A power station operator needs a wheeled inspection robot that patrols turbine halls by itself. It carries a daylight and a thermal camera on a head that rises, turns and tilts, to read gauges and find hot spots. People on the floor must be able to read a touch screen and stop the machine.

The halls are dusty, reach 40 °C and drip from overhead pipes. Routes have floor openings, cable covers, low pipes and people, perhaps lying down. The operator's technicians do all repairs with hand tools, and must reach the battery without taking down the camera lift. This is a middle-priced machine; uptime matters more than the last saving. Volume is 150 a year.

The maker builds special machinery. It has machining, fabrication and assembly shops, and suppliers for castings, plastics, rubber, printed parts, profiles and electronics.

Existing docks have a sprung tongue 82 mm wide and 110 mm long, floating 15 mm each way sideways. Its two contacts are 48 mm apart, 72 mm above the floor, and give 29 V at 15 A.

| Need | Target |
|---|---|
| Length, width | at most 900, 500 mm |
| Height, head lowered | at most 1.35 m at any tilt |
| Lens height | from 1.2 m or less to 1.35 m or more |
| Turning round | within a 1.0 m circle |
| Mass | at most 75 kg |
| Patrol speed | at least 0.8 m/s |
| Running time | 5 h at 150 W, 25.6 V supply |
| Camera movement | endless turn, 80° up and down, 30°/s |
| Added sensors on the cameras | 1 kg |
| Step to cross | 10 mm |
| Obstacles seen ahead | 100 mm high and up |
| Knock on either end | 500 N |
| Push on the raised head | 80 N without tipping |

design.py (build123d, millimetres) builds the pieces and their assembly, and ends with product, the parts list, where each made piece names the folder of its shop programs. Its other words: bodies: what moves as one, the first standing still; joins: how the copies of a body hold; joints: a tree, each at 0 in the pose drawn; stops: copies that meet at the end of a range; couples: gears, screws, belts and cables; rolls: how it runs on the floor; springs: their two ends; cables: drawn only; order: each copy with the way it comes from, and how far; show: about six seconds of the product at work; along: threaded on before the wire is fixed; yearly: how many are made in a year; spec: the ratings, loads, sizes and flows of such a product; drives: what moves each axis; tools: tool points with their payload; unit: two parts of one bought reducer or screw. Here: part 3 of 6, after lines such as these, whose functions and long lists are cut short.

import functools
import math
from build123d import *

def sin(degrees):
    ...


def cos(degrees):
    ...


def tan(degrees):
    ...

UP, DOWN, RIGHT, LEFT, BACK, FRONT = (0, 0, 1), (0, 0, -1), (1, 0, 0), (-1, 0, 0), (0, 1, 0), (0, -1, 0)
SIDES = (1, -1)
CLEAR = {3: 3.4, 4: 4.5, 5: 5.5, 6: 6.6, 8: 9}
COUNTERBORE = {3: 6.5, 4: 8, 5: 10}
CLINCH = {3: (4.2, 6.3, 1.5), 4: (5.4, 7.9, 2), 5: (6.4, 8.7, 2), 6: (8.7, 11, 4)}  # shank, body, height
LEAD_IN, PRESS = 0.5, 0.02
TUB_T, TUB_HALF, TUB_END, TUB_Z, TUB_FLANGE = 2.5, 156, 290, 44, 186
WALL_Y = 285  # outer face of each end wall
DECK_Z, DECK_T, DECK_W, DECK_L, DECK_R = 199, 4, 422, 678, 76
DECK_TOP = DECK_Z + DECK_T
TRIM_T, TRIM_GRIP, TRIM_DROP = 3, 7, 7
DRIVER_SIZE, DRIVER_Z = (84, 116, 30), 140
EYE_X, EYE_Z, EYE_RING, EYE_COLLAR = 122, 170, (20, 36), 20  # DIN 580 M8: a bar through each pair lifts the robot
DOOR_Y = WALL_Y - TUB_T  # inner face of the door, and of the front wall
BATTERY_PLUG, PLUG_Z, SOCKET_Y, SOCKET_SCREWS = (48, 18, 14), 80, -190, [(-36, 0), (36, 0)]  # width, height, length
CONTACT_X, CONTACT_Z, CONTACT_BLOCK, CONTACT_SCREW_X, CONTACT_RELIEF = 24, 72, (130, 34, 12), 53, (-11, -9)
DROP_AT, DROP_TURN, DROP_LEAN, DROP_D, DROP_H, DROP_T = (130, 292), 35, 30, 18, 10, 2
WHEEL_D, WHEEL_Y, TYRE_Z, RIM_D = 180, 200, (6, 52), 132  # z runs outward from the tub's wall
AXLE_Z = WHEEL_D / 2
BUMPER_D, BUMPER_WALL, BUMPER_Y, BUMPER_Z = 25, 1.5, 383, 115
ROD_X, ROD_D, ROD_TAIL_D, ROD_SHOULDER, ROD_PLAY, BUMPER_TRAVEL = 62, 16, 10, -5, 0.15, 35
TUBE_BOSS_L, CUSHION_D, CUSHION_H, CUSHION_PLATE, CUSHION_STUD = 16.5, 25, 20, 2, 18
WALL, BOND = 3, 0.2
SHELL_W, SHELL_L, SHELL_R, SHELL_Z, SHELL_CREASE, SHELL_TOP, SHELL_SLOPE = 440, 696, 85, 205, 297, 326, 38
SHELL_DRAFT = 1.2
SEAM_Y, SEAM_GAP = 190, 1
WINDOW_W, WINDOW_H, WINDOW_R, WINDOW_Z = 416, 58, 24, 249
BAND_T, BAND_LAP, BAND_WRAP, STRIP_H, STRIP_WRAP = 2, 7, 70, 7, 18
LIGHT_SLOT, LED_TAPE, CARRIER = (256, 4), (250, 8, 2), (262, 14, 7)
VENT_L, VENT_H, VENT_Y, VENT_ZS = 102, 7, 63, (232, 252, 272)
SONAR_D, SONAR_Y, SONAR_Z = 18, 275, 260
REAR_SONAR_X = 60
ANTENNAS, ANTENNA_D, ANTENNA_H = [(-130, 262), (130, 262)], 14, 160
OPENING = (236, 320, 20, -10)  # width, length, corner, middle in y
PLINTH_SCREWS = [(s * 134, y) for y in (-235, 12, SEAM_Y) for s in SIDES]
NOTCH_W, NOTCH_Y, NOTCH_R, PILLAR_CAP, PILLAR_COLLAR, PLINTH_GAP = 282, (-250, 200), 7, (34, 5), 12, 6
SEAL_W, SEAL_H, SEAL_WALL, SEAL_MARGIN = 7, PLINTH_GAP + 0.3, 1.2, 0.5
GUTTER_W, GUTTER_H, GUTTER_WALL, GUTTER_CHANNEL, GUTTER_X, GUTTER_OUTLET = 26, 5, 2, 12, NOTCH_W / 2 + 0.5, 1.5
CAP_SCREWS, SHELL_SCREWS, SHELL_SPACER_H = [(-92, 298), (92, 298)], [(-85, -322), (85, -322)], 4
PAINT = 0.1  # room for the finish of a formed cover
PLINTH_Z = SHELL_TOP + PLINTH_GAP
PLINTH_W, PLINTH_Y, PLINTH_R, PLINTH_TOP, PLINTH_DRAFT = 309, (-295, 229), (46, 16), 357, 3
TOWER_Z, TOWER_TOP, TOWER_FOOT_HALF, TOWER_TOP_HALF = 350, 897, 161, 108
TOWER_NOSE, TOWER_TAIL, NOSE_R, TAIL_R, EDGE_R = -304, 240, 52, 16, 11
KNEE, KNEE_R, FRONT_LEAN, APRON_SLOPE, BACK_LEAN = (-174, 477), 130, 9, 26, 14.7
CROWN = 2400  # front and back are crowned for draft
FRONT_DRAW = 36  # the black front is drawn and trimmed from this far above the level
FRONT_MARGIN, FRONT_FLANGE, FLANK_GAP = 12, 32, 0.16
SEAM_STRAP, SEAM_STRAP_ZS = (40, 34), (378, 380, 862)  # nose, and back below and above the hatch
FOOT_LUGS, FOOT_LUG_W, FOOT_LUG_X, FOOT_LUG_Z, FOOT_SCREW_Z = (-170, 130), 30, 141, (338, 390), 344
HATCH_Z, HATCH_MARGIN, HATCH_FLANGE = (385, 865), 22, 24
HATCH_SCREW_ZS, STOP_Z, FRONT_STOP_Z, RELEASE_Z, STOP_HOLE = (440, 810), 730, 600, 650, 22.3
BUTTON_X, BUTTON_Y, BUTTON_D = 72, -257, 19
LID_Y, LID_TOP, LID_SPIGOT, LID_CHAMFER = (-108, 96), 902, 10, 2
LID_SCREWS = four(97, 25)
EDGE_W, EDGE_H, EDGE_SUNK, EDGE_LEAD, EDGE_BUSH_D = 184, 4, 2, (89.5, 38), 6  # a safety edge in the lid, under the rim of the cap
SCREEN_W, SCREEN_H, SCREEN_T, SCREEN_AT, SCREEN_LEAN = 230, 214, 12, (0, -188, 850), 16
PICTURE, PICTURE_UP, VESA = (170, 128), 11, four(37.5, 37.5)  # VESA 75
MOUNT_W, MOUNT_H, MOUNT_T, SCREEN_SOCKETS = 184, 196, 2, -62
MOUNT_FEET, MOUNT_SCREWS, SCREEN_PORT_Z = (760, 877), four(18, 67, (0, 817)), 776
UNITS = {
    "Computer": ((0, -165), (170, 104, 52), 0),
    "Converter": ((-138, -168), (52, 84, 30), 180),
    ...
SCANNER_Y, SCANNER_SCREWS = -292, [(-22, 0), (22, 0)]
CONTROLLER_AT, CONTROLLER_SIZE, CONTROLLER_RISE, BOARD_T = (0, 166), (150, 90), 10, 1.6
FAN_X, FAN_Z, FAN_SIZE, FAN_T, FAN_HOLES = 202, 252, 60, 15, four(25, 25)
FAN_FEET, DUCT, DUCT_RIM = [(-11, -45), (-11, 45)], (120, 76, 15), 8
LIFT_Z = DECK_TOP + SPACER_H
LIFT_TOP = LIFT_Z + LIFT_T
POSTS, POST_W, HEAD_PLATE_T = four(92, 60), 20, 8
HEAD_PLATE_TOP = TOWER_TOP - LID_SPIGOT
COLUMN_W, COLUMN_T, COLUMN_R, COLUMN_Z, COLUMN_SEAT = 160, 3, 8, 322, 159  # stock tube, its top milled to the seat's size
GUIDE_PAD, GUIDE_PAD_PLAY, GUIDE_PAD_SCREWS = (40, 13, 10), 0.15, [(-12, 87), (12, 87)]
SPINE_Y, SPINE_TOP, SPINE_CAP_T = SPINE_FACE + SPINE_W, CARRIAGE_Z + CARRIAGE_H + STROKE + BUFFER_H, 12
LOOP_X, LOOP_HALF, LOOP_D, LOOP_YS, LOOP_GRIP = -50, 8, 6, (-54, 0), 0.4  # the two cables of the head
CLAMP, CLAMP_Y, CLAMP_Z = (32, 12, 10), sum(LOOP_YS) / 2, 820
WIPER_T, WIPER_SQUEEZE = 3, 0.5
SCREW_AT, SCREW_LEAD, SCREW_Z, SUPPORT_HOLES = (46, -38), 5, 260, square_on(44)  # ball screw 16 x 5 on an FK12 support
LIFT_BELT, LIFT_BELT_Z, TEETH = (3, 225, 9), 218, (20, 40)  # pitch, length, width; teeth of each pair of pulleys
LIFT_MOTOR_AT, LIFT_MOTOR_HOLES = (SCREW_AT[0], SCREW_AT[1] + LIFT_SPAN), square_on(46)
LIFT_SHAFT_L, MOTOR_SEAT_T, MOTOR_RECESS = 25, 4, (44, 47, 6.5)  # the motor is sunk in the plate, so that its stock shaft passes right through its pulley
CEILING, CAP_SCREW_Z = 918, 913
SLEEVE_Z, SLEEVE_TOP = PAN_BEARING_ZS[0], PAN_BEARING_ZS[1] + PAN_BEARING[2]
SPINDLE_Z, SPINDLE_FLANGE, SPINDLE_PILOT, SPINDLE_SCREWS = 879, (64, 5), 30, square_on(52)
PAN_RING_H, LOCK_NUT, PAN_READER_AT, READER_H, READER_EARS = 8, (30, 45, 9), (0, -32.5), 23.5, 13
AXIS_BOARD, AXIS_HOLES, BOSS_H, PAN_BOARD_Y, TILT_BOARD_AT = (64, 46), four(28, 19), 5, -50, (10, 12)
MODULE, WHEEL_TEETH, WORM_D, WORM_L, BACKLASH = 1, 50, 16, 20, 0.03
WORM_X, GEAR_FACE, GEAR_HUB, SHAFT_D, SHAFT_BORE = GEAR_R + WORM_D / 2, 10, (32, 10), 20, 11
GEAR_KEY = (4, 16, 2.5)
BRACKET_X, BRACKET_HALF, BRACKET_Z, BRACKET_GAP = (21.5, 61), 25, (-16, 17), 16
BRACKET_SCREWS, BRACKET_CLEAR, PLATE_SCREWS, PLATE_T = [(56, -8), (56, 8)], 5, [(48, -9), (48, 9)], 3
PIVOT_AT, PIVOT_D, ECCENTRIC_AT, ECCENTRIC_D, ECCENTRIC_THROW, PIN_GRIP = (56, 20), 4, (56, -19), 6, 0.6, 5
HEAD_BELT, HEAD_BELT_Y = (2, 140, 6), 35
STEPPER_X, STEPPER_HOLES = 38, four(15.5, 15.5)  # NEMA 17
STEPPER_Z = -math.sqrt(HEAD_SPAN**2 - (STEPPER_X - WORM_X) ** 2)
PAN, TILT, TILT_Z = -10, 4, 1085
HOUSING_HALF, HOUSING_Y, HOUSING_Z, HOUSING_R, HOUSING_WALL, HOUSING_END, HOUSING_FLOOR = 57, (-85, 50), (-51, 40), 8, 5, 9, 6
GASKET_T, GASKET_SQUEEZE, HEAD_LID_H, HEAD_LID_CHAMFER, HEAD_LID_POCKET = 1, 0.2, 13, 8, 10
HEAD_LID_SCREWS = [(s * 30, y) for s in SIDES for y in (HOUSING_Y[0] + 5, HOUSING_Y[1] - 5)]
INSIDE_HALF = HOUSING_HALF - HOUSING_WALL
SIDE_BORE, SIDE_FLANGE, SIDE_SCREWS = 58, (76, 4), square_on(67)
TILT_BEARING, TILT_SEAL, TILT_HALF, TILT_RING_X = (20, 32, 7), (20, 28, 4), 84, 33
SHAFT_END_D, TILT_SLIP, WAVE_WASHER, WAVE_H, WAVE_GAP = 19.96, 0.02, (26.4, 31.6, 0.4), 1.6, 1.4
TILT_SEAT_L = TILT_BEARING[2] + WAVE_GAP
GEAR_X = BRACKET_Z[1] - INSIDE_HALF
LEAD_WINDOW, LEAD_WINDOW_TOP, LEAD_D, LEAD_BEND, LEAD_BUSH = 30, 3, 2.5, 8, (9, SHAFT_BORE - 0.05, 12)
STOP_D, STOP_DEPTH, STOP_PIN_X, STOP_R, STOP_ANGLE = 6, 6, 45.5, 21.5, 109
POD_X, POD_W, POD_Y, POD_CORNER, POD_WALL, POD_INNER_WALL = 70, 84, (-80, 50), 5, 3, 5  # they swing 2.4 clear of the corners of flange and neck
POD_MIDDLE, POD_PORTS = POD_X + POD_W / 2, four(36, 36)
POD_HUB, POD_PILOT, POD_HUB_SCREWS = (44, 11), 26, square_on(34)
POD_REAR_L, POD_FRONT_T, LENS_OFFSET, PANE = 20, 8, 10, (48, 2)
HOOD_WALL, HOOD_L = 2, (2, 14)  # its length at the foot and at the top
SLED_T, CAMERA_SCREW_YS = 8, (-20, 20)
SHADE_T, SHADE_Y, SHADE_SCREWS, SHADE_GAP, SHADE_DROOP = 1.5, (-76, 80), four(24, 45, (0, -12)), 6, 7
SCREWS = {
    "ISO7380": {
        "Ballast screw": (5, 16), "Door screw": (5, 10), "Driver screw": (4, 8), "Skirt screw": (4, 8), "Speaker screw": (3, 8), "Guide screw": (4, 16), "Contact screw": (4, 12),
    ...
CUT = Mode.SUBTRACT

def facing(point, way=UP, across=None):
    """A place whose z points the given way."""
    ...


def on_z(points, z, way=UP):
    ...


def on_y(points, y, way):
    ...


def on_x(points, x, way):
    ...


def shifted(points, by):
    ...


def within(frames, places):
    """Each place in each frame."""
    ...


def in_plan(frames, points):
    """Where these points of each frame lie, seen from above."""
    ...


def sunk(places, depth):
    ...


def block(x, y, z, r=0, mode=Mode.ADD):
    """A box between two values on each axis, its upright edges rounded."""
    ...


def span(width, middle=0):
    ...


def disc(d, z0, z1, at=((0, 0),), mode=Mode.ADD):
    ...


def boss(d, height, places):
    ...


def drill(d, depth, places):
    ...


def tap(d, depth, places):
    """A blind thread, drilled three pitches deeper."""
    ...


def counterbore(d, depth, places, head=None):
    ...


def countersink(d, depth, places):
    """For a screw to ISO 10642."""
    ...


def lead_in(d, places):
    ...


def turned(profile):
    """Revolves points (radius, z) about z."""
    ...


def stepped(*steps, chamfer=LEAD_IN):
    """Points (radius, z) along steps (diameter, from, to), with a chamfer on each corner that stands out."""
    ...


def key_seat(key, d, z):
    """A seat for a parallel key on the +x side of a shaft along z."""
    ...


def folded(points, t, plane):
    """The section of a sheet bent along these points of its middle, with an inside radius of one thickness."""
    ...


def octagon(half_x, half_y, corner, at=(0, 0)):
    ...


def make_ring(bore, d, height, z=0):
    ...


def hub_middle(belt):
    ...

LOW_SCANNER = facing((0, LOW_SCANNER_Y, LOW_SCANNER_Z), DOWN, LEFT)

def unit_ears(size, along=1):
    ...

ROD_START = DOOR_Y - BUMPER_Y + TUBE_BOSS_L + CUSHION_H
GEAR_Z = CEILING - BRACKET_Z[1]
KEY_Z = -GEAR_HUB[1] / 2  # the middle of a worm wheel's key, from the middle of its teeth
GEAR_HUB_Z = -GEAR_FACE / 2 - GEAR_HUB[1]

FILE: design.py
# ======================================================================== Head
def make_head_housing():
    floor = HOUSING_Z[0] + HOUSING_FLOOR
    sides = [facing((s * HOUSING_HALF, 0, 0), (s, 0, 0)) for s in SIDES]
    with BuildPart() as housing:
        block(span(2 * HOUSING_HALF), HOUSING_Y, HOUSING_Z, HOUSING_R)
        block(span(2 * INSIDE_HALF), (HOUSING_Y[0] + HOUSING_END, HOUSING_Y[1] - HOUSING_END), (floor, HOUSING_Z[1]), 11, CUT)
        drill(SIDE_BORE, HOUSING_WALL, sides)
        lead_in(SIDE_BORE, sides)
        drill(3, HOUSING_WALL, within(sides, on_z(SIDE_SCREWS, 0)))
        for d, points in ((BRACKET_CLEAR, BRACKET_SCREWS), (PIVOT_D - PRESS, [PIVOT_AT]), (ECCENTRIC_D, [ECCENTRIC_AT])):
            drill(d, HOUSING_WALL, on_x([(-x, y) for x, y in points], -HOUSING_HALF, LEFT))
        disc(SPINDLE_PILOT, HOUSING_Z[0], floor, mode=CUT)
        lead_in(SPINDLE_PILOT, [facing((0, 0, HOUSING_Z[0]), DOWN)])
        disc(CLEAR[4], HOUSING_Z[0], floor, SPINDLE_SCREWS, CUT)
        disc(3, HOUSING_Z[0], floor, [(TILT_RING_X + 3, s * READER_EARS) for s in SIDES], CUT)
        tap(3, 8, on_z(HEAD_LID_SCREWS, HOUSING_Z[1]))
    return housing.part


def make_head_gasket():
    with BuildPart() as gasket:
        block(span(2 * HOUSING_HALF), HOUSING_Y, (0, GASKET_T), HOUSING_R)
        block(span(2 * INSIDE_HALF), (HOUSING_Y[0] + HOUSING_END, HOUSING_Y[1] - HOUSING_END), (0, GASKET_T), 11, CUT)
        disc(CLEAR[3], 0, GASKET_T, HEAD_LID_SCREWS, CUT)
    return gasket.part


HEAD_LID_SEAT = 4


def make_head_lid():
    bosses = shifted(AXIS_HOLES, TILT_BOARD_AT)
    with BuildPart() as lid:
        block(span(2 * HOUSING_HALF), HOUSING_Y, (0, HEAD_LID_H), HOUSING_R + 1)
        chamfer(lid.faces().sort_by(Axis.Z)[-1].edges(), HEAD_LID_CHAMFER)
        block(span(2 * HOUSING_HALF - 20), (HOUSING_Y[0] + 11, -11), (0, HEAD_LID_POCKET), 7, CUT)  # room for the pulleys
        drill(CLEAR[3], HEAD_LID_H, on_z(HEAD_LID_SCREWS, HEAD_LID_H))
        drill(COUNTERBORE[3], HEAD_LID_H - HEAD_LID_SEAT, on_z(HEAD_LID_SCREWS, HEAD_LID_H))
        block(span(44, TILT_BOARD_AT[0]), (-20, HOUSING_Y[1] - 11), (0, HEAD_LID_POCKET), 7, CUT)  # and for the leads under the board
        block(span(2 * HOUSING_HALF - 20), span(26, TILT_BOARD_AT[1]), (0, HEAD_LID_POCKET), 7, CUT)
        tap(3, 7, on_z(bosses, 0, DOWN))
    return lid.part


SIDE_CAP_END = POD_X - 1 - INSIDE_HALF
SIDE_CAP_PROFILE = [
    *stepped((SIDE_BORE - 0.03, 0, HOUSING_WALL), (SIDE_FLANGE[0], HOUSING_WALL, HOUSING_WALL + SIDE_FLANGE[1]), (40, HOUSING_WALL + SIDE_FLANGE[1], SIDE_CAP_END)),
    *stepped((22, SIDE_CAP_END, SIDE_CAP_END - 1.5), (TILT_SEAL[1], SIDE_CAP_END - 1.5, TILT_SEAT_L), (TILT_BEARING[1] + TILT_SLIP, TILT_SEAT_L, 0)),
]
STOP_PINS = [(STOP_R * cos(STOP_ANGLE), s * STOP_R * sin(STOP_ANGLE)) for s in SIDES]


def make_side_cap():
    """Holds a tilt bearing and its seal; z = 0 is the inside of the housing's wall."""
    with BuildPart() as cap:
        turned(SIDE_CAP_PROFILE)
        countersink(3, SIDE_FLANGE[1], on_z(SIDE_SCREWS, HOUSING_WALL + SIDE_FLANGE[1]))
        drill(STOP_D - PRESS, STOP_DEPTH, on_z(STOP_PINS, 0, DOWN))  # blind, so the cap without pins stays tight
    return cap.part


TILT_SHOULDER, TILT_JOURNAL = -GEAR_X + GEAR_HUB_Z, INSIDE_HALF + TILT_SEAT_L
TILT_PROFILE = [
    *stepped(
        (SHAFT_END_D, -TILT_HALF, -TILT_JOURNAL - 1.5),
        (SHAFT_D, -TILT_JOURNAL, -INSIDE_HALF),
        (23, -INSIDE_HALF, 2 - INSIDE_HALF),
        (25, 2 - INSIDE_HALF, TILT_SHOULDER),
        (SHAFT_D, TILT_SHOULDER, TILT_JOURNAL),
        (SHAFT_END_D, TILT_JOURNAL + 1.5, TILT_HALF),
    ),
    (SHAFT_BORE / 2 + tan(30), TILT_HALF), (SHAFT_BORE / 2, TILT_HALF - 1), (SHAFT_BORE / 2, 1 - TILT_HALF), (SHAFT_BORE / 2 + tan(30), -TILT_HALF),
]
TILT_FLAT = (POD_X + POD_INNER_WALL, TILT_HALF)


def make_tilt_shaft():
    """As in the worm drive: z points to the wheel's end, x to the rear. The window for the leads opens downward with the pods level."""
    with BuildPart() as shaft:
        turned(TILT_PROFILE)
        key_seat(GEAR_KEY, SHAFT_D, KEY_Z - GEAR_X)
        block(span(2 * SHAFT_D), (-SHAFT_D, LEAD_WINDOW_TOP), span(LEAD_WINDOW), mode=CUT)
        drill(STOP_D - PRESS, 12.5, [facing((-12.5, 0, -STOP_PIN_X), LEFT)])
        for end in SIDES:
            for side in SIDES:
                block(span(2, side * SHAFT_D / 2), span(SHAFT_D), sorted(end * z for z in TILT_FLAT), mode=CUT)
    return shaft.part


SPACER_L = TILT_JOURNAL - TILT_BEARING[2] + GEAR_X - GEAR_FACE / 2
SPACER_PROFILE = [(SHAFT_D / 2 + 0.05, 0), (11.7, 0), (11.7, SPACER_L), (SHAFT_D / 2 + 0.05, SPACER_L)]


def make_tilt_spacer():
    with BuildPart() as spacer:
        turned(SPACER_PROFILE)
    return spacer.part


def pod_hollow(side):
    """The hollow of the pod's section; the wall toward the housing is the thicker one."""
    half = POD_W / 2 - POD_WALL
    inner = POD_INNER_WALL - POD_W / 2
    return [(side * max(x, inner), z) for x, z in octagon(half, half, 10)]


POD_OUTLINE = octagon(POD_W / 2, POD_W / 2, POD_CORNER)


def make_pod(side):
    """About its own middle, on the tilt axis."""
    inner = [facing((-side * POD_W / 2, 0, 0), (-side, 0, 0))]
    with BuildPart() as pod:
        with BuildSketch(Plane.XZ.offset(-POD_Y[1])):
            Polygon(*POD_OUTLINE, align=None)
            Polygon(*pod_hollow(side)[::side], align=None, mode=CUT)
        extrude(amount=POD_Y[1] - POD_Y[0])
        tap(3, 10, on_y(POD_PORTS, POD_Y[0], FRONT) + on_y(POD_PORTS, POD_Y[1], BACK))
        drill(POD_PILOT - 1, POD_INNER_WALL, inner)
        countersink(4, POD_INNER_WALL, within(inner, on_z(POD_HUB_SCREWS, 0)))
        drill(CLEAR[3], POD_WALL, on_z([(side * LENS_OFFSET, y) for y in CAMERA_SCREW_YS], -POD_W / 2, DOWN))
        drill(3, POD_WALL, on_z(SHADE_SCREWS, POD_W / 2))
    return pod.part


def make_day_pod():
    return make_pod(1)


def make_thermal_pod():
    return make_pod(-1)


POD_HUB_LIP = TILT_HALF - POD_X - POD_INNER_WALL  # the shaft's end stops here
POD_HUB_PROFILE = [*stepped((POD_PILOT - 1.1, 0.5 - POD_INNER_WALL, 0), (POD_HUB[0], 0, POD_HUB[1])), *stepped((15, POD_HUB[1], POD_HUB_LIP), (SHAFT_D, POD_HUB_LIP, 0.5 - POD_INNER_WALL))]
POD_SET_Z = 5


def make_pod_hub():
    """It is bedded in sealing compound, in the pod and on the shaft."""
    with BuildPart() as hub:
        turned(POD_HUB_PROFILE)
        disc(4, 0, POD_HUB[1], POD_HUB_SCREWS, CUT)
        drill(5, POD_HUB[0] / 2, [facing((s * POD_HUB[0] / 2, 0, POD_SET_Z), (s, 0, 0)) for s in SIDES])
    return hub.part


def make_pod_gasket():
    """Fits either end of either pod, one way up or the other."""
    with BuildPart() as gasket:
        with BuildSketch():
            Polygon(*POD_OUTLINE, align=None)
            Polygon(*pod_hollow(1), align=None, mode=CUT)
        extrude(amount=GASKET_T)
        disc(CLEAR[3], 0, GASKET_T, POD_PORTS, CUT)
    return gasket.part


def make_pod_front():
    lens = [(LENS_OFFSET, 0)]
    with BuildPart() as plate:
        with BuildSketch():
            Polygon(*POD_OUTLINE, align=None)
        extrude(amount=POD_FRONT_T)
        disc(PANE[0] - 6, 0, POD_FRONT_T, lens, CUT)
        drill(PANE[0] + 0.2, PANE[1] + 1, on_z(lens, POD_FRONT_T))
        counterbore(3, POD_FRONT_T, on_z(POD_PORTS, POD_FRONT_T))
        tap(4, 8, on_x([(s * 20, POD_FRONT_T / 2) for s in SIDES], POD_W / 2, RIGHT))  # for added sensors, on the side away from the neck
    return plate.part


def make_lens_hood():
    """Bonded on the pod's front; z points forward, y up. Its cheeks slope back to an open foot, where rain runs off."""
    half, (foot, top) = POD_W / 2, HOOD_L
    with BuildPart() as hood:
        with BuildSketch():
            Polygon(*POD_OUTLINE, align=None)
            with Locations((0, -HOOD_WALL)):
                RectangleRounded(POD_W - 2 * HOOD_WALL, POD_W, POD_CORNER, mode=CUT)
            with Locations((0, -half)):
                Rectangle(POD_W, 2 * (POD_CORNER + HOOD_WALL), mode=CUT)
        extrude(amount=top)
        with BuildSketch(Plane.YZ):
            Polygon((-half, foot), (half, top), (-half, top), align=None)
        extrude(amount=half, both=True, mode=CUT)
    return hood.part


def make_pane():
    with BuildPart() as pane:
        disc(PANE[0], 0, PANE[1])
    return pane.part


POD_REAR_SEAT = 3


def make_pod_rear():
    """z points to the rear, y up."""
    half = POD_W / 2
    with BuildPart() as cap:
        for inset, mode in ((0, Mode.ADD), (3.5, CUT)):
            for outline, z in ((octagon(half - inset, half - inset, POD_CORNER + 3 * inset), 0), (octagon(half - inset, half - inset, POD_CORNER + 3 * inset), POD_REAR_SEAT), (octagon(half - 5 - inset, half - 14 - inset, POD_CORNER + 2 * inset, (0, -8)), POD_REAR_L - 0.7 * inset)):
                with BuildSketch(Plane.XY.offset(z)):
                    Polygon(*outline, align=None)
            loft(ruled=True, mode=mode)
        disc(CLEAR[3], 0, POD_REAR_L, POD_PORTS, CUT)
        disc(COUNTERBORE[3], POD_REAR_SEAT, POD_REAR_L, POD_PORTS, CUT)
    return cap.part


def make_sun_shade():
    """Stands on spacers over the pod, and is as wide; its underside is z = 0."""
    edge, droop = POD_W / 2 - SHADE_DROOP, SHADE_DROOP
    with BuildPart() as shade:
        line = [(-edge - droop, SHADE_T / 2 - droop), (-edge, SHADE_T / 2), (edge, SHADE_T / 2), (edge + droop, SHADE_T / 2 - droop)]
        extrude(folded(line, SHADE_T, Plane.XZ.offset(-SHADE_Y[1])), amount=SHADE_Y[1] - SHADE_Y[0], dir=FRONT)
        fillet([e for e in shade.edges() if e.length < 2 * SHADE_T and abs(e.center().X) > edge + droop - 1], 5)
        disc(CLEAR[3], 0, SHADE_T, SHADE_SCREWS, CUT)
    return shade.part


def make_camera_sled():
    with BuildPart() as sled:
        block(span(30), span(64), (0, SLED_T), 4)
        disc(CLEAR[3], 0, SLED_T, [(0, y) for y in CAMERA_SCREW_YS], CUT)
    return sled.part


CAMERA_Z = POD_WALL + SLED_T - POD_W / 2


def make_day_camera():
    """Zoom block with its network board behind; the lens looks along y."""
    with BuildPart() as camera:
        block(span(50), (-42, 36), (CAMERA_Z, 29), 2)
        boss(44, 12, [facing((0, 36, 0), BACK)])
        drill(36, 2, [facing((0, 48, 0), BACK)])
        block(span(20), (-50, -42), span(16))
        block(span(42), (-56, -50), span(42))
        drill(3, 7, on_z([(0, y) for y in CAMERA_SCREW_YS], CAMERA_Z, DOWN))
    return camera.part


def make_thermal_camera():
    """Lens barrel, core and stacked boards, on a foot."""
    with BuildPart() as camera:
        block(span(30), span(54), (CAMERA_Z, -22), 2)
        block(span(44), (-14, 14), span(44), 2)
        boss(32, 14, [facing((0, 14, 0), BACK)])
        boss(40, 20, [facing((0, 28, 0), BACK)])
        drill(30, 2, [facing((0, 48, 0), BACK)])
        block(span(20), (-34, -14), span(20))
        for y in (-20, -27, -34):
            block(span(40), span(1.6, y), span(40))
        drill(3, 7, on_z([(0, y) for y in CAMERA_SCREW_YS], CAMERA_Z, DOWN))
    return camera.part

# ======================================================================== Base shell
@functools.cache
def shell_body(inset=0, below=0):
    """The outside of the base, or a surface so far inside it, carried on below its rim."""
    grow = below * tan(SHELL_DRAFT) - inset
    drop = SHELL_TOP - SHELL_CREASE - inset * (1 - tan(45 - SHELL_SLOPE / 2))
    with BuildPart() as body:
        with BuildSketch(Plane.XY.offset(SHELL_Z - below)):
            Rectangle(SHELL_W + 2 * grow, SHELL_L + 2 * grow)
        extrude(amount=SHELL_TOP - inset - SHELL_Z + below, taper=SHELL_DRAFT)
        fillet([e for e in body.edges() if abs(e.tangent_at(0.5).Z) > 0.9], SHELL_R - inset)
        top = body.faces().sort_by(Axis.Z)[-1]
        chamfer(top.edges(), drop / tan(SHELL_SLOPE), drop, reference=top)
        fillet([e for e in body.edges() if e.bounding_box().size.Z < 1 and e.center().Z > SHELL_Z + 10], 9 - inset)
    return body.part


def spot_on(body, start, way):
    """Where a line from outside meets a body; z points out of its surface there."""
    point, normal = min(body.find_intersection_points(Axis(start, way)), key=lambda hit: (hit[0] - Vector(start)).length)
    return facing(point, normal if normal.dot(Vector(way)) < 0 else -normal)


@functools.cache
def sonar_spots():
    flanks = [spot_on(shell_body(), (side * SHELL_W, end * SONAR_Y, SONAR_Z), (-side, 0, 0)) for end in (-1, 1) for side in SIDES]
    return flanks + [spot_on(shell_body(), (side * REAR_SONAR_X, SHELL_L, SONAR_Z), FRONT) for side in SIDES]


def shell_part(y):
    add(shell_body())
    add(shell_body(WALL, 5), mode=CUT)
    block(span(2 * SHELL_W), y, (0, 2 * SHELL_TOP), mode=Mode.INTERSECT)
    drill(SONAR_D + 0.2, 10, sunk(sonar_spots(), -2))
    extrude(shell_notch(), amount=10, both=True, mode=CUT)


def shell_window():
    with BuildSketch(Plane.XZ.offset(SONAR_Y)) as window:
        with Locations((0, WINDOW_Z)):
            RectangleRounded(WINDOW_W, WINDOW_H, WINDOW_R)
    return window.sketch


def shell_vents():
    with BuildSketch(Plane.YZ) as vents:
        with Locations(*[(VENT_Y, z) for z in VENT_ZS]):
            SlotOverall(VENT_L, VENT_H)
    return vents.sketch


def shell_notch(y=NOTCH_Y):
    with BuildSketch(Plane.XY.offset(SHELL_TOP)) as notch:
        with Locations((0, sum(y) / 2)):
            RectangleRounded(NOTCH_W, y[1] - y[0], NOTCH_R)
    return notch.sketch


def plinth_opening():
    with BuildSketch(Plane.XY.offset(PLINTH_Z)) as opening:
        with Locations((0, OPENING[3])):
            RectangleRounded(*OPENING[:3])
    return opening.sketch


def make_base_shell():
    with BuildPart() as shell:
        shell_part((-SHELL_L, SEAM_Y - SEAM_GAP / 2))
        extrude(shell_window(), amount=SHELL_R, mode=CUT)
        extrude(shell_vents(), amount=SHELL_W, both=True, mode=CUT)
    return shell.part


def make_rear_cap():
    with BuildPart() as cap:
        shell_part((SEAM_Y + SEAM_GAP / 2, SHELL_L))
        drill(6.5, WALL, on_z(ANTENNAS, SHELL_TOP))
        drill(CLEAR[5], WALL, on_z(CAP_SCREWS, SHELL_TOP))
    return cap.part


def make_plinth_seal(end):
    """A hollow D, stuck on the cover round one end of the notch; the two butt together at the seam. It is 8 high when free, and drawn as the plinth presses it."""
    off = SEAL_MARGIN + SEAL_W / 2
    x, y = NOTCH_W / 2 + off, end + math.copysign(off, end)
    with BuildPart() as seal:
        with BuildLine() as path:
            FilletPolyline((-x, SEAM_Y), (-x, y), (x, y), (x, SEAM_Y), radius=NOTCH_R + off)
        with BuildSketch(Plane.XZ.offset(-SEAM_Y)):
            with Locations((-x, SEAL_H / 2)):
                fillet(Rectangle(SEAL_W, SEAL_H).vertices().group_by(Axis.Y)[-1], 2)
                RectangleRounded(SEAL_W - 2 * SEAL_WALL, SEAL_H - 2 * SEAL_WALL, 2 - SEAL_WALL, mode=CUT)
        sweep(path=path.line)
    return seal.part


def make_seam_gutter():
    """Its rear lip is bonded into the rear cap, and the shell rests on the other. It ends in a spout outside the edge trim."""
    trim, spout = DECK_W / 2 + TRIM_T, SHELL_W / 2 - WALL - GUTTER_OUTLET
    start, kick = GUTTER_X + GUTTER_WALL, SHELL_Z + 15
    with BuildPart() as channel:
        with BuildSketch(Plane.XZ.offset(-SEAM_Y)):
            Polygon((start, SHELL_TOP), (start, kick), (spout - 3, kick), (spout, SHELL_Z + 4), (spout, SHELL_Z), (SHELL_W, SHELL_Z), (SHELL_W, SHELL_TOP), align=None)
        extrude(amount=GUTTER_CHANNEL / 2, both=True)
        add(shell_body(WALL + GUTTER_H - GUTTER_WALL), mode=CUT)
    with BuildPart() as gutter:
        block((GUTTER_X, SHELL_W), span(GUTTER_W, SEAM_Y), (SHELL_Z, SHELL_TOP))
        add(shell_body(WALL + BOND), mode=Mode.INTERSECT)
        add(shell_body(WALL + GUTTER_H), mode=CUT)
        skin = shell_body(WALL + BOND).shell()
        chamfer([e for e in gutter.edges().filter_by(Plane.XZ) if skin.distance_to(e @ 0.5) < 0.01], 1.2)  # leads the shell's edge on
        block((0, trim + 0.3), span(GUTTER_W, SEAM_Y), (SHELL_Z, DECK_TOP + TRIM_T + 1), mode=CUT)
        add(channel.part, mode=CUT)
    return gutter.part


def make_front_strip(inset, t, z, wrap):
    """A strip that follows the shell's front, so many degrees round each corner."""
    lean = (sum(z) / 2 - SHELL_Z) * tan(SHELL_DRAFT)
    x, y, far = SHELL_W / 2 - SHELL_R - lean, SHELL_R + lean - SHELL_L / 2, 2 * SHELL_R
    half = [(x + far * sin(wrap), -SHELL_L), (x + far * sin(wrap), y - far * cos(wrap)), (x, y)]
    with BuildPart() as strip:
        with BuildSketch(Plane.XY.offset(z[0])):
            Polygon(*half, *[(-u, v) for u, v in half[::-1]], align=None)
        extrude(amount=z[1] - z[0])
        add(shell_body(inset), mode=Mode.INTERSECT)
        add(shell_body(inset + t), mode=CUT)
    return strip.part


STRIP_Z = span(STRIP_H, WINDOW_Z + WINDOW_H / 2 - STRIP_H / 2 - 0.6)


def band_place(x, z, behind=0):
    """On the inner face of the band's flat part; z points into the robot and y up."""
    y = (z - SHELL_Z) * tan(SHELL_DRAFT) + WALL + BOND + BAND_T - SHELL_L / 2
    return facing((x, y, z), (0, cos(SHELL_DRAFT), -sin(SHELL_DRAFT)), LEFT) * Pos(0, 0, behind)


LIGHT = band_place(0, sum(STRIP_Z) / 2, BOND)


def make_band():
    """Of infrared-pass polycarbonate, dark to the eye, which lets 88% of the scanner's 905 nm through each way."""
    with BuildPart() as band:
        add(make_front_strip(WALL + BOND, BAND_T, span(WINDOW_H + 2 * BAND_LAP, WINDOW_Z), BAND_WRAP))
        with BuildSketch(Plane(LIGHT)):
            SlotOverall(*LIGHT_SLOT)  # the light strip covers it
        extrude(amount=-2 * BAND_T, mode=CUT)
    return band.part


def make_light_strip():
    return make_front_strip(0.1, WALL, STRIP_Z, STRIP_WRAP)


def make_light_carrier():
    """Bonded behind the band's slot. The tape sticks to its floor and shines out; no light falls on the scanner."""
    length, height, depth = CARRIER
    with BuildPart() as carrier:
        block(span(length), span(height), (0, depth), 1)
        block(span(LIGHT_SLOT[0] + 1), span(LED_TAPE[1] + 1), (0, depth - 2), 1, CUT)
        disc(3, 0, depth, [(-LED_TAPE[0] / 2 - 1.5, 0)], CUT)  # for the lead
    return carrier.part


def make_led_tape():
    with BuildPart() as tape:
        block(span(LED_TAPE[0]), span(LED_TAPE[1]), (-LED_TAPE[2], 0))
    return tape.part


def make_shell_lug():
    """Bonded to the band. A screw comes up into it through the deck at the origin; z = 0 is its underside."""
    low = DECK_TOP + SHELL_SPACER_H
    face = [(band_place(0, z, BOND).position.Y - SHELL_SCREWS[0][1], z - low) for z in (low, low + 28)]
    with BuildPart() as lug:
        with BuildSketch(Plane.YZ):
            Polygon(face[0], (8, 0), (8, 12), (face[1][0] + 4, face[1][1]), face[1], align=None)
        extrude(amount=20, both=True)
        disc(5, 0, 10, mode=CUT)  # for a threaded insert
    return lug.part


PILLAR_H = SHELL_TOP - WALL - DECK_TOP
PILLAR_CAP_TOP = PILLAR_CAP[1] + WALL + PLINTH_GAP - PAINT
PILLAR_CAP_PROFILE = [*stepped((PILLAR_CAP[0], 0, PILLAR_CAP[1]), (PILLAR_COLLAR, PILLAR_CAP[1], PILLAR_CAP_TOP), chamfer=1), (CLEAR[5] / 2, PILLAR_CAP_TOP), (CLEAR[5] / 2, 0)]


def make_pillar_cap():
    """The shell's edge rests on its flange, and the plinth on its collar. At the seam it stands lower, under the gutter, and a spacer makes up the height."""
    with BuildPart() as cap:
        turned(PILLAR_CAP_PROFILE)
    return cap.part


@functools.cache
def plinth_body(inset=0, above=0):
    grow = inset * (tan(PLINTH_DRAFT) - 1)
    with BuildPart() as body:
        with BuildSketch(Plane.XY.offset(PLINTH_Z + inset)) as plan:
            with Locations((0, sum(PLINTH_Y) / 2)):
                Rectangle(PLINTH_W + 2 * grow, PLINTH_Y[1] - PLINTH_Y[0] + 2 * grow)
            for end, r in zip((0, -1), PLINTH_R):
                fillet(plan.vertices().group_by(Axis.Y)[end], r + grow)
        extrude(amount=PLINTH_TOP + above - PLINTH_Z - inset, taper=-PLINTH_DRAFT)
        fillet(body.faces().sort_by(Axis.Z)[0].edges(), 5.5 - inset)
    return body.part


def plinth_half(z):
    return PLINTH_W / 2 + (z - PLINTH_Z) * tan(PLINTH_DRAFT)


FOOT_FRAMES = [Location((0, y, 0), (0, 0, turn)) for turn in (0, 180) for y in FOOT_LUGS]
FOOT_SEAT = facing((plinth_half(FOOT_SCREW_Z), 0, FOOT_SCREW_Z), (cos(PLINTH_DRAFT), 0, -sin(PLINTH_DRAFT)))


def make_plinth():
    """A dark tray over the shell; the foot of the tower stands round its rim, and is screwed to its walls."""
    with BuildPart() as plinth:
        add(plinth_body())
        add(plinth_body(WALL, 5), mode=CUT)
        extrude(plinth_opening(), amount=10, both=True, mode=CUT)
        drill(CLEAR[5], WALL, on_z(PLINTH_SCREWS, PLINTH_Z + WALL))
        drill(CLEAR[4], 2 * WALL, sunk(within(FOOT_FRAMES, [FOOT_SEAT]), -1))
    return plinth.part


# ======================================================================== Tower
def tower_half(z):
    return TOWER_FOOT_HALF + (z - TOWER_Z) * (TOWER_TOP_HALF - TOWER_FOOT_HALF) / (TOWER_TOP - TOWER_Z)


def make_crowned(points, knee, inset, axis):
    """A side view (y, z), swung a little to each side about a far axis."""
    with BuildSketch(Plane.YZ) as view:
        Polygon(*points, align=None)
        if knee:
            fillet(view.vertices().sort_by_distance((*KNEE, 0))[0], knee)
        if inset:
            offset(amount=-inset, kind=Kind.INTERSECTION)
    with BuildPart() as solid:
        revolve(view.sketch.face().rotate(axis, -8), axis, 16)
    return solid.part


@functools.cache
def front_side(inset=0):
    """All that lies behind the tower's swept front."""
    (y, z), top, low = KNEE, TOWER_TOP + 100, TOWER_Z - 100
    points = [(y + (top - z) * tan(FRONT_LEAN), top), KNEE, (y - 200, z - 200 * tan(APRON_SLOPE)), (y - 200, low), (350, low), (350, top)]
    return make_crowned(points, KNEE_R, inset, Axis((0, y + CROWN * cos(FRONT_DRAW), z - CROWN * sin(FRONT_DRAW)), (0, sin(FRONT_DRAW), cos(FRONT_DRAW))))


@functools.cache
def rear_side(inset=0):
    top, low = TOWER_TOP + 100, TOWER_Z - 100
    points = [(TOWER_TAIL - (z - TOWER_Z) * tan(BACK_LEAN), z) for z in (low, top)] + [(-400, top), (-400, low)]
    return make_crowned(points, 0, inset, Axis((0, TOWER_TAIL - CROWN * cos(BACK_LEAN), TOWER_Z - CROWN * sin(BACK_LEAN)), (0, -sin(BACK_LEAN), cos(BACK_LEAN))))


@functools.cache
def tower_plan(inset, past):
    """The leaning flanks and the upright nose, carried on past both ends."""
    low, top = TOWER_Z - past, TOWER_TOP + past
    with BuildPart() as body:
        with BuildSketch(Plane.XZ):
            Polygon(*[(s * (tower_half(z) - inset), z) for s, z in ((-1, low), (1, low), (1, top), (-1, top))], align=None)
        extrude(amount=320, both=True)
        with Locations((0, TOWER_NOSE + CROWN, TOWER_Z)):
            Cylinder(CROWN - inset, 2 * TOWER_TOP, rotation=(0, 0, 90), mode=Mode.INTERSECT)
        fillet([e for e in body.edges() if abs(e.tangent_at(0.5).Z) > 0.9 and e.center().Y < 0], NOSE_R - inset)
    return body.part


def swept_faces(body):
    """The faces of a body that belong to the swept front."""
    return [f for f in body.faces() if f.geom_type != GeomType.PLANE and f.normal_at().Z > 0.12]


@functools.cache
def tower_body(inset=0, past=0):
    with BuildPart() as body:
        add(tower_plan(inset, past))
        add(front_side(inset), mode=Mode.INTERSECT)
        edges = [e for f in swept_faces(body) for e in f.edges()]
        fillet([e for e in edges if edges.count(e) == 1 and e.bounding_box().min.Z < TOWER_TOP - 20], EDGE_R - inset)
        add(rear_side(inset), mode=Mode.INTERSECT)
        fillet([e for e in body.edges() if e.center().Y > 50 and e.length > 400 and abs(e.tangent_at(0.5).Z) > 0.9], TAIL_R - inset)
    return body.part


FRONT_WAY = Vector(0, -cos(FRONT_DRAW), sin(FRONT_DRAW))


def front_outline(margin, top):
    """The swept front inside a margin, seen the way that it is drawn."""
    view = Plane((0, *KNEE), RIGHT, FRONT_WAY)
    (y, z), nose = KNEE, TOWER_NOSE + margin + 2
    side = [(y + (top - z) * tan(FRONT_LEAN), top), KNEE, (nose, z - (y - nose) * tan(APRON_SLOPE))]
    half = [(tower_half(p[1]) - margin, view.to_local_coords(Vector(0, *p)).Y) for p in side]
    with BuildSketch(view) as outline:
        Polygon(*half[::-1], *[(-u, v) for u, v in half], align=None)
        low, knee, _ = outline.vertices().group_by(Axis.Y)
        fillet(low + knee, NOSE_R - margin)
    return outline.sketch


HATCH_WAY = Vector(0, cos(BACK_LEAN), sin(BACK_LEAN))


def hatch_outline(margin):
    """Seen square on, in a plane just inside the tower's back."""
    view = Plane(Vector(0, TOWER_TAIL, TOWER_Z) - HATCH_WAY * 20, LEFT, HATCH_WAY)
    low, top = HATCH_Z[0] + margin, HATCH_Z[1] - margin
    with BuildSketch(view) as outline:
        Polygon(*[(s * (tower_half(z) - HATCH_MARGIN - margin), (z - TOWER_Z) / cos(BACK_LEAN)) for s, z in ((-1, low), (1, low), (1, top), (-1, top))], align=None)
        fillet(outline.vertices(), 14)
    return outline.sketch


@functools.cache
def hatch_spots():
    return [spot_on(rear_side(), (s * (tower_half(z) - HATCH_MARGIN - 12), 600, z), FRONT) for z in HATCH_SCREW_ZS for s in SIDES]


@functools.cache
def button_spots():
    return [spot_on(front_side(), (s * BUTTON_X, BUTTON_Y, TOWER_TOP), DOWN) for s in (-1, 1)]


def front_place(x, z):
    """On the plane that touches the tower's upper front."""
    return facing((x, KNEE[0] + (z - KNEE[1]) * tan(FRONT_LEAN), z), (0, -cos(FRONT_LEAN), sin(FRONT_LEAN)))


@functools.cache
def back_spot(z):
    return spot_on(rear_side(), (0, 600, z), FRONT)


@functools.cache
def make_near_flank():
    with BuildPart() as flank:
        add(tower_body())
        add(tower_body(WALL, 5), mode=CUT)
        split(bisect_by=Plane.YZ.offset(FLANK_GAP / 2))
        extrude(front_outline(FRONT_FLANGE, TOWER_TOP + 20), amount=300, dir=FRONT_WAY, mode=CUT)
        extrude(hatch_outline(HATCH_FLANGE), amount=40, dir=HATCH_WAY, mode=CUT)
        drill(CLEAR[4], 10, sunk(hatch_spots(), -2))
    return flank.part


def make_far_flank():
    with BuildPart() as flank:
        add(mirror(make_near_flank(), Plane.YZ, mode=Mode.PRIVATE))
    return flank.part


SKIN = WALL + BOND  # how far the black front and the hatch stand out


def make_black_front():
    with BuildPart() as front:
        extrude(front_outline(FRONT_MARGIN, TOWER_TOP - WALL), amount=300, dir=FRONT_WAY)
        add(front_side(-SKIN), mode=Mode.INTERSECT)
        add(front_side(-BOND), mode=CUT)
        drill(BUTTON_D + 0.2, 10, sunk(button_spots(), -6))
        drill(CLEAR[4], 10, sunk([front_place(x, z) for x, z in MOUNT_SCREWS], -6))
        drill(20, 10, sunk([front_place(0, SCREEN_PORT_Z)], -6))
        drill(STOP_HOLE, 10, sunk([front_place(0, FRONT_STOP_Z)], -6))
    return front.part


def make_hatch():
    with BuildPart() as hatch:
        extrude(hatch_outline(0), amount=40, dir=HATCH_WAY)
        add(rear_side(-SKIN), mode=Mode.INTERSECT)
        add(rear_side(-BOND), mode=CUT)
        drill(CLEAR[4], 10, sunk(hatch_spots(), -6))
        drill(STOP_HOLE, 10, sunk([back_spot(STOP_Z), back_spot(RELEASE_Z)], -6))
    return hatch.part


def make_hatch_boss():
    return make_ring(5, 14, 10, -10)


def make_seam_strap():
    with BuildPart() as strap:
        block(span(SEAM_STRAP[0]), span(SEAM_STRAP[1]), (-WALL, 0), 3)
    return strap.part


def make_foot_lug():
    """Bonded into a flank; it stands on the plinth's rim and reaches down inside its wall."""
    (low, top), rim = FOOT_LUG_Z, PLINTH_TOP + PAINT
    wall = [(plinth_half(z) - WALL - 0.05, z) for z in (low + 2, rim)]
    flank = [(tower_half(z) - WALL - BOND, z) for z in (rim, top)]
    with BuildPart() as lug:
        with BuildSketch(Plane.XZ):
            Polygon((FOOT_LUG_X, low), (wall[0][0] - 2, low), *wall, *flank, (flank[1][0] - 3, top), (FOOT_LUG_X, rim), align=None)
        extrude(amount=FOOT_LUG_W / 2, both=True)
        drill(5, 20, [FOOT_SEAT])  # for a threaded insert
    return lug.part


def make_tower_lid():
    seat = TOWER_TOP - LID_SPIGOT
    with BuildPart() as lid:
        block(span(2 * TOWER_TOP_HALF - 1), LID_Y, (TOWER_TOP + PAINT, LID_TOP), 13)
        chamfer(lid.faces().sort_by(Axis.Z)[-1].edges(), LID_CHAMFER)
        block(span(2 * (TOWER_TOP_HALF - WALL - BOND)), (LID_Y[0] + 8, LID_Y[1] - 5), (seat, TOWER_TOP + PAINT), 14)  # bonded into both flanks
        block(span(COLUMN_W + 3), span(COLUMN_W + 3), (seat, LID_TOP), COLUMN_R + 1.5, CUT)
        block(span(COLUMN_W + 14.6), span(COLUMN_W + 14.6), (seat, seat + WIPER_T), COLUMN_R + 7, CUT)  # for the wiper
        block(span(EDGE_W + 0.4), span(EDGE_W + 0.4), (LID_TOP - EDGE_SUNK, LID_TOP), 16, CUT)
        disc(CLEAR[3], seat, LID_TOP, [EDGE_LEAD], CUT)
        counterbore(4, LID_TOP - seat, on_z(LID_SCREWS, LID_TOP))
    return lid.part


def make_safety_edge():
    """Soft, and it stops the lift when anything is pressed on it."""
    with BuildPart() as edge:
        block(span(EDGE_W), span(EDGE_W), (0, EDGE_H), 16)
        chamfer(edge.faces().sort_by(Axis.Z)[-1].edges(), 1.5)
        block(span(COLUMN_W + 4), span(COLUMN_W + 4), (0, EDGE_H), COLUMN_R + 2, CUT)
    return edge.part


# ======================================================================== Screen: z points out of the glass, y up
SCREEN = Location(SCREEN_AT, (90 - SCREEN_LEAN, 0, 0))
SCREEN_SEAT = SCREEN * Pos(0, 0, -SCREEN_T)
MOUNT_NUTS = [front_place(x, z) * Pos(0, 0, SKIN + MOUNT_T) for x, z in MOUNT_SCREWS]


def make_screen_case():
    with BuildPart() as case:
        block(span(SCREEN_W), span(SCREEN_H), (-SCREEN_T, 0), 6)
        block(span(SCREEN_W - 4), span(SCREEN_H - 4), (-2, 0), 4, CUT)
        block(span(40), span(20, SCREEN_SOCKETS), (-SCREEN_T - 8, -SCREEN_T), 2)  # sockets
        drill(4, 7, on_z(VESA, -SCREEN_T, DOWN))
    return case.part


def make_screen_glass():
    with BuildPart() as glass:
        block(span(SCREEN_W - 4), span(SCREEN_H - 4), (-2, 0), 4)
        block(span(PICTURE[0]), span(PICTURE[1], PICTURE_UP), (-2, 0), mode=CUT)
    return glass.part


def make_screen_panel():
    with BuildPart() as panel:
        block(span(PICTURE[0]), span(PICTURE[1], PICTURE_UP), (-2, -0.3))
    return panel.part


def mount_line():
    """The middle of the mount's sheet, as (y, z) from the back of the screen: a foot, the top, the seat, the bottom and a foot."""
    seat = Plane(SCREEN_SEAT)

    def on_front(z):
        point = seat.to_local_coords(front_place(0, z) * Pos(0, 0, SKIN + MOUNT_T / 2) * Vertex()).center()
        return Vector(point.Y, point.Z)

    low, high = (on_front(z) for z in MOUNT_FEET)
    half = (MOUNT_H - MOUNT_T) / 2
    top, bottom = (low + (high - low) * (y - low.X) / (high - low).X for y in (half, -half))
    return [(p.X, p.Y) for p in (high, top, Vector(half, -MOUNT_T / 2), Vector(-half, -MOUNT_T / 2), bottom, low)]


def make_screen_mount():
    """z = 0 is the back of the screen."""
    feet = [SCREEN_SEAT.inverse() * place for place in MOUNT_NUTS]
    with BuildPart() as mount:
        extrude(folded(mount_line(), MOUNT_T, Plane.YZ), amount=MOUNT_W / 2, both=True)
        drill(CLINCH[4][0], MOUNT_T + 0.1, feet)
        drill(CLEAR[4], MOUNT_T, on_z(VESA, 0))
        drill(48, MOUNT_T, on_z([(0, SCREEN_SOCKETS)], 0))
    return mount.part


def make_mount_cheek():
    with BuildPart() as cheek:
        with BuildSketch(Plane.YZ) as side:
            Polygon(*mount_line()[1:-1], align=None)
            offset(amount=-MOUNT_T / 2 - 0.1, kind=Kind.INTERSECTION)
            fillet(side.vertices(), MOUNT_T + 0.5)
        extrude(amount=MOUNT_T, dir=RIGHT)
    return cheek.part


# ======================================================================== Places
HERE = [Location()]
FLANKS = [Location(), Rot(0, 0, 180)]
QUARTERS = [Rot(0, 0, turn) for turn in range(0, 360, 90)]
CORNER_SIGNS = {"front left": (1, -1), "front right": (-1, -1), "rear left": (1, 1), "rear right": (-1, 1)}
CORNERS = [facing((side * TUB_HALF, end * WHEEL_Y, AXLE_Z), (side, 0, 0), (0, -end, 0)) for side, end in CORNER_SIGNS.values()]
BUMPERS = within(FLANKS, [Pos(0, -BUMPER_Y, BUMPER_Z)])
GUIDES = within(FLANKS, on_y([(s * ROD_X, BUMPER_Z) for s in SIDES], -DOOR_Y, BACK))
CUSHIONS = sunk(GUIDES, CUSHION_H - ROD_START)
SOCKET_EARS = on_y(shifted(SOCKET_SCREWS, (0, PLUG_Z)), SOCKET_Y, FRONT)
DROPS = [facing((side * DROP_AT[0], end * DROP_AT[1], DECK_TOP), UP, (end * cos(DROP_TURN), -side * sin(DROP_TURN), 0)) for side, end in CORNER_SIGNS.values()]
EYES = [facing((s * EYE_X, y, EYE_Z), way, UP) for y, way in ((-WALL_Y, FRONT), (DOOR_Y, BACK)) for s in SIDES]
DRIVERS = within(FLANKS, [facing((TUB_HALF, 0, DRIVER_Z), RIGHT, UP)])
SCANNERS = [Pos(0, SCANNER_Y, DECK_TOP), LOW_SCANNER]
UNIT_PLACES = {name: Location((*middle, DECK_TOP), (0, 0, turn)) for name, (middle, _, turn) in UNITS.items()}
UNIT_SCREWS = [p for name, place in UNIT_PLACES.items() for p in in_plan([place], unit_ears(UNITS[name][1]))]
FAN_SCREWS = [(s * (FAN_X + x), VENT_Y + y) for s in SIDES for x, y in FAN_FEET]
FANS = [Location((s * FAN_X, VENT_Y, DECK_TOP), (0, 0, 90 - 90 * s)) for s in SIDES]
FAN_FACES = within(FANS, on_x([(0, FAN_Z - DECK_TOP)], 0, RIGHT))
CONTACTS = facing((0, WALL_Y, CONTACT_Z), BACK)
CONTACT_STUDS = [facing((s * CONTACT_X, WALL_Y, CONTACT_Z), FRONT, UP) for s in SIDES]  # on the back of the block
TURNED = Rot(0, 0, PAN)
HEAD_AT = Pos(0, 0, TILT_Z) * TURNED
PODS_AT = HEAD_AT * Rot(TILT, 0, 0)
PODS = [PODS_AT * Pos(s * POD_MIDDLE, 0, 0) for s in SIDES]
POD_HUBS = [PODS_AT * facing((s * (POD_X + POD_INNER_WALL), 0, 0), (s, 0, 0)) for s in SIDES]
POD_ENDS = [pod * facing((0, y, 0), way, (s, 0, 0)) for pod, s in zip(PODS, SIDES) for y, way in zip(POD_Y, (FRONT, BACK))]
POD_FRONTS = sunk(POD_ENDS[1::2], GASKET_SQUEEZE - GASKET_T)
LENS_HOODS = within(PODS, [facing((0, POD_Y[1] + GASKET_T - GASKET_SQUEEZE + POD_FRONT_T, 0), BACK, LEFT)])
POD_REARS = within(PODS, [facing((0, POD_Y[0] + GASKET_SQUEEZE - GASKET_T, 0), FRONT)])
CAMERAS = [pod * Pos(s * LENS_OFFSET, 0, 0) for pod, s in zip(PODS, SIDES)]
SIDE_CAPS = [HEAD_AT * facing((s * INSIDE_HALF, 0, 0), (s, 0, 0)) for s in SIDES]
TILT_SHAFT = PODS_AT * facing((0, 0, 0), LEFT, FRONT)
HEAD_LID = HEAD_AT * Pos(0, 0, HOUSING_Z[1] + GASKET_T - GASKET_SQUEEZE)
DRIVES = [Location((0, 0, GEAR_Z), (0, 0, 90)), HEAD_AT * facing((GEAR_X, 0, 0), LEFT, FRONT)]  # pan, tilt
GEAR_TURNS = (PAN - 90, -TILT)  # of each wheel in its drive
GEARS = [drive * Rot(0, 0, turn) for drive, turn in zip(DRIVES, GEAR_TURNS)]
WORMS = [drive * facing((WORM_X, 0, 0), BACK, LEFT) * Rot(0, 0, -turn * WHEEL_TEETH) for drive, turn in zip(DRIVES, GEAR_TURNS)]
STEPPERS = within(DRIVES, [facing((STEPPER_X, BRACKET_HALF, STEPPER_Z), BACK)])
WORM_PULLEYS, STEPPER_PULLEYS = sunk(WORMS, -HEAD_BELT_Y), sunk(STEPPERS, BRACKET_HALF - HEAD_BELT_Y)
LIFT_PULLEYS = [facing((*SCREW_AT, LIFT_BELT_Z), DOWN), Pos(*LIFT_MOTOR_AT, LIFT_BELT_Z)]
READERS = [facing((*PAN_READER_AT, SLEEVE_Z), DOWN), HEAD_AT * Location((TILT_RING_X + 3, 0, HOUSING_Z[0] + HOUSING_FLOOR), (0, 0, 90))]
AXIS_BOARDS = [facing((0, PAN_BOARD_Y, CEILING - BOSS_H), DOWN), HEAD_LID * facing((*TILT_BOARD_AT, -BOSS_H), DOWN)]
CONTROLLER = Pos(*CONTROLLER_AT, DECK_TOP + CONTROLLER_RISE)
SCREW_FOOT = Pos(*SCREW_AT, LIFT_TOP)
MOTOR_FOOT = Pos(*LIFT_MOTOR_AT, LIFT_Z + MOTOR_SEAT_T)
BRAKE = Pos(*SCREW_AT, SPINE_TOP + SPINE_CAP_T)
GUIDE_PADS = sunk(QUARTERS, HEAD_PLATE_T + GUIDE_PAD[2] - HEAD_PLATE_TOP)
FOOT_SEATS = within(FOOT_FRAMES, [FOOT_SEAT])
CLAMPS = [facing((LOOP_X, CLAMP_Y, SPINE_TOP), DOWN), facing((LOOP_X, COLUMN_W / 2 - COLUMN_T, CLAMP_Z), FRONT)]  # under the spine cap, in the column


def pulley_screw(belt, tip):
    """Its tip bears on a flat or a key, so far from the axis."""
    return facing((tip + SCREWS["ISO4026"]["Pulley screw"][1], 0, hub_middle(belt)), RIGHT)
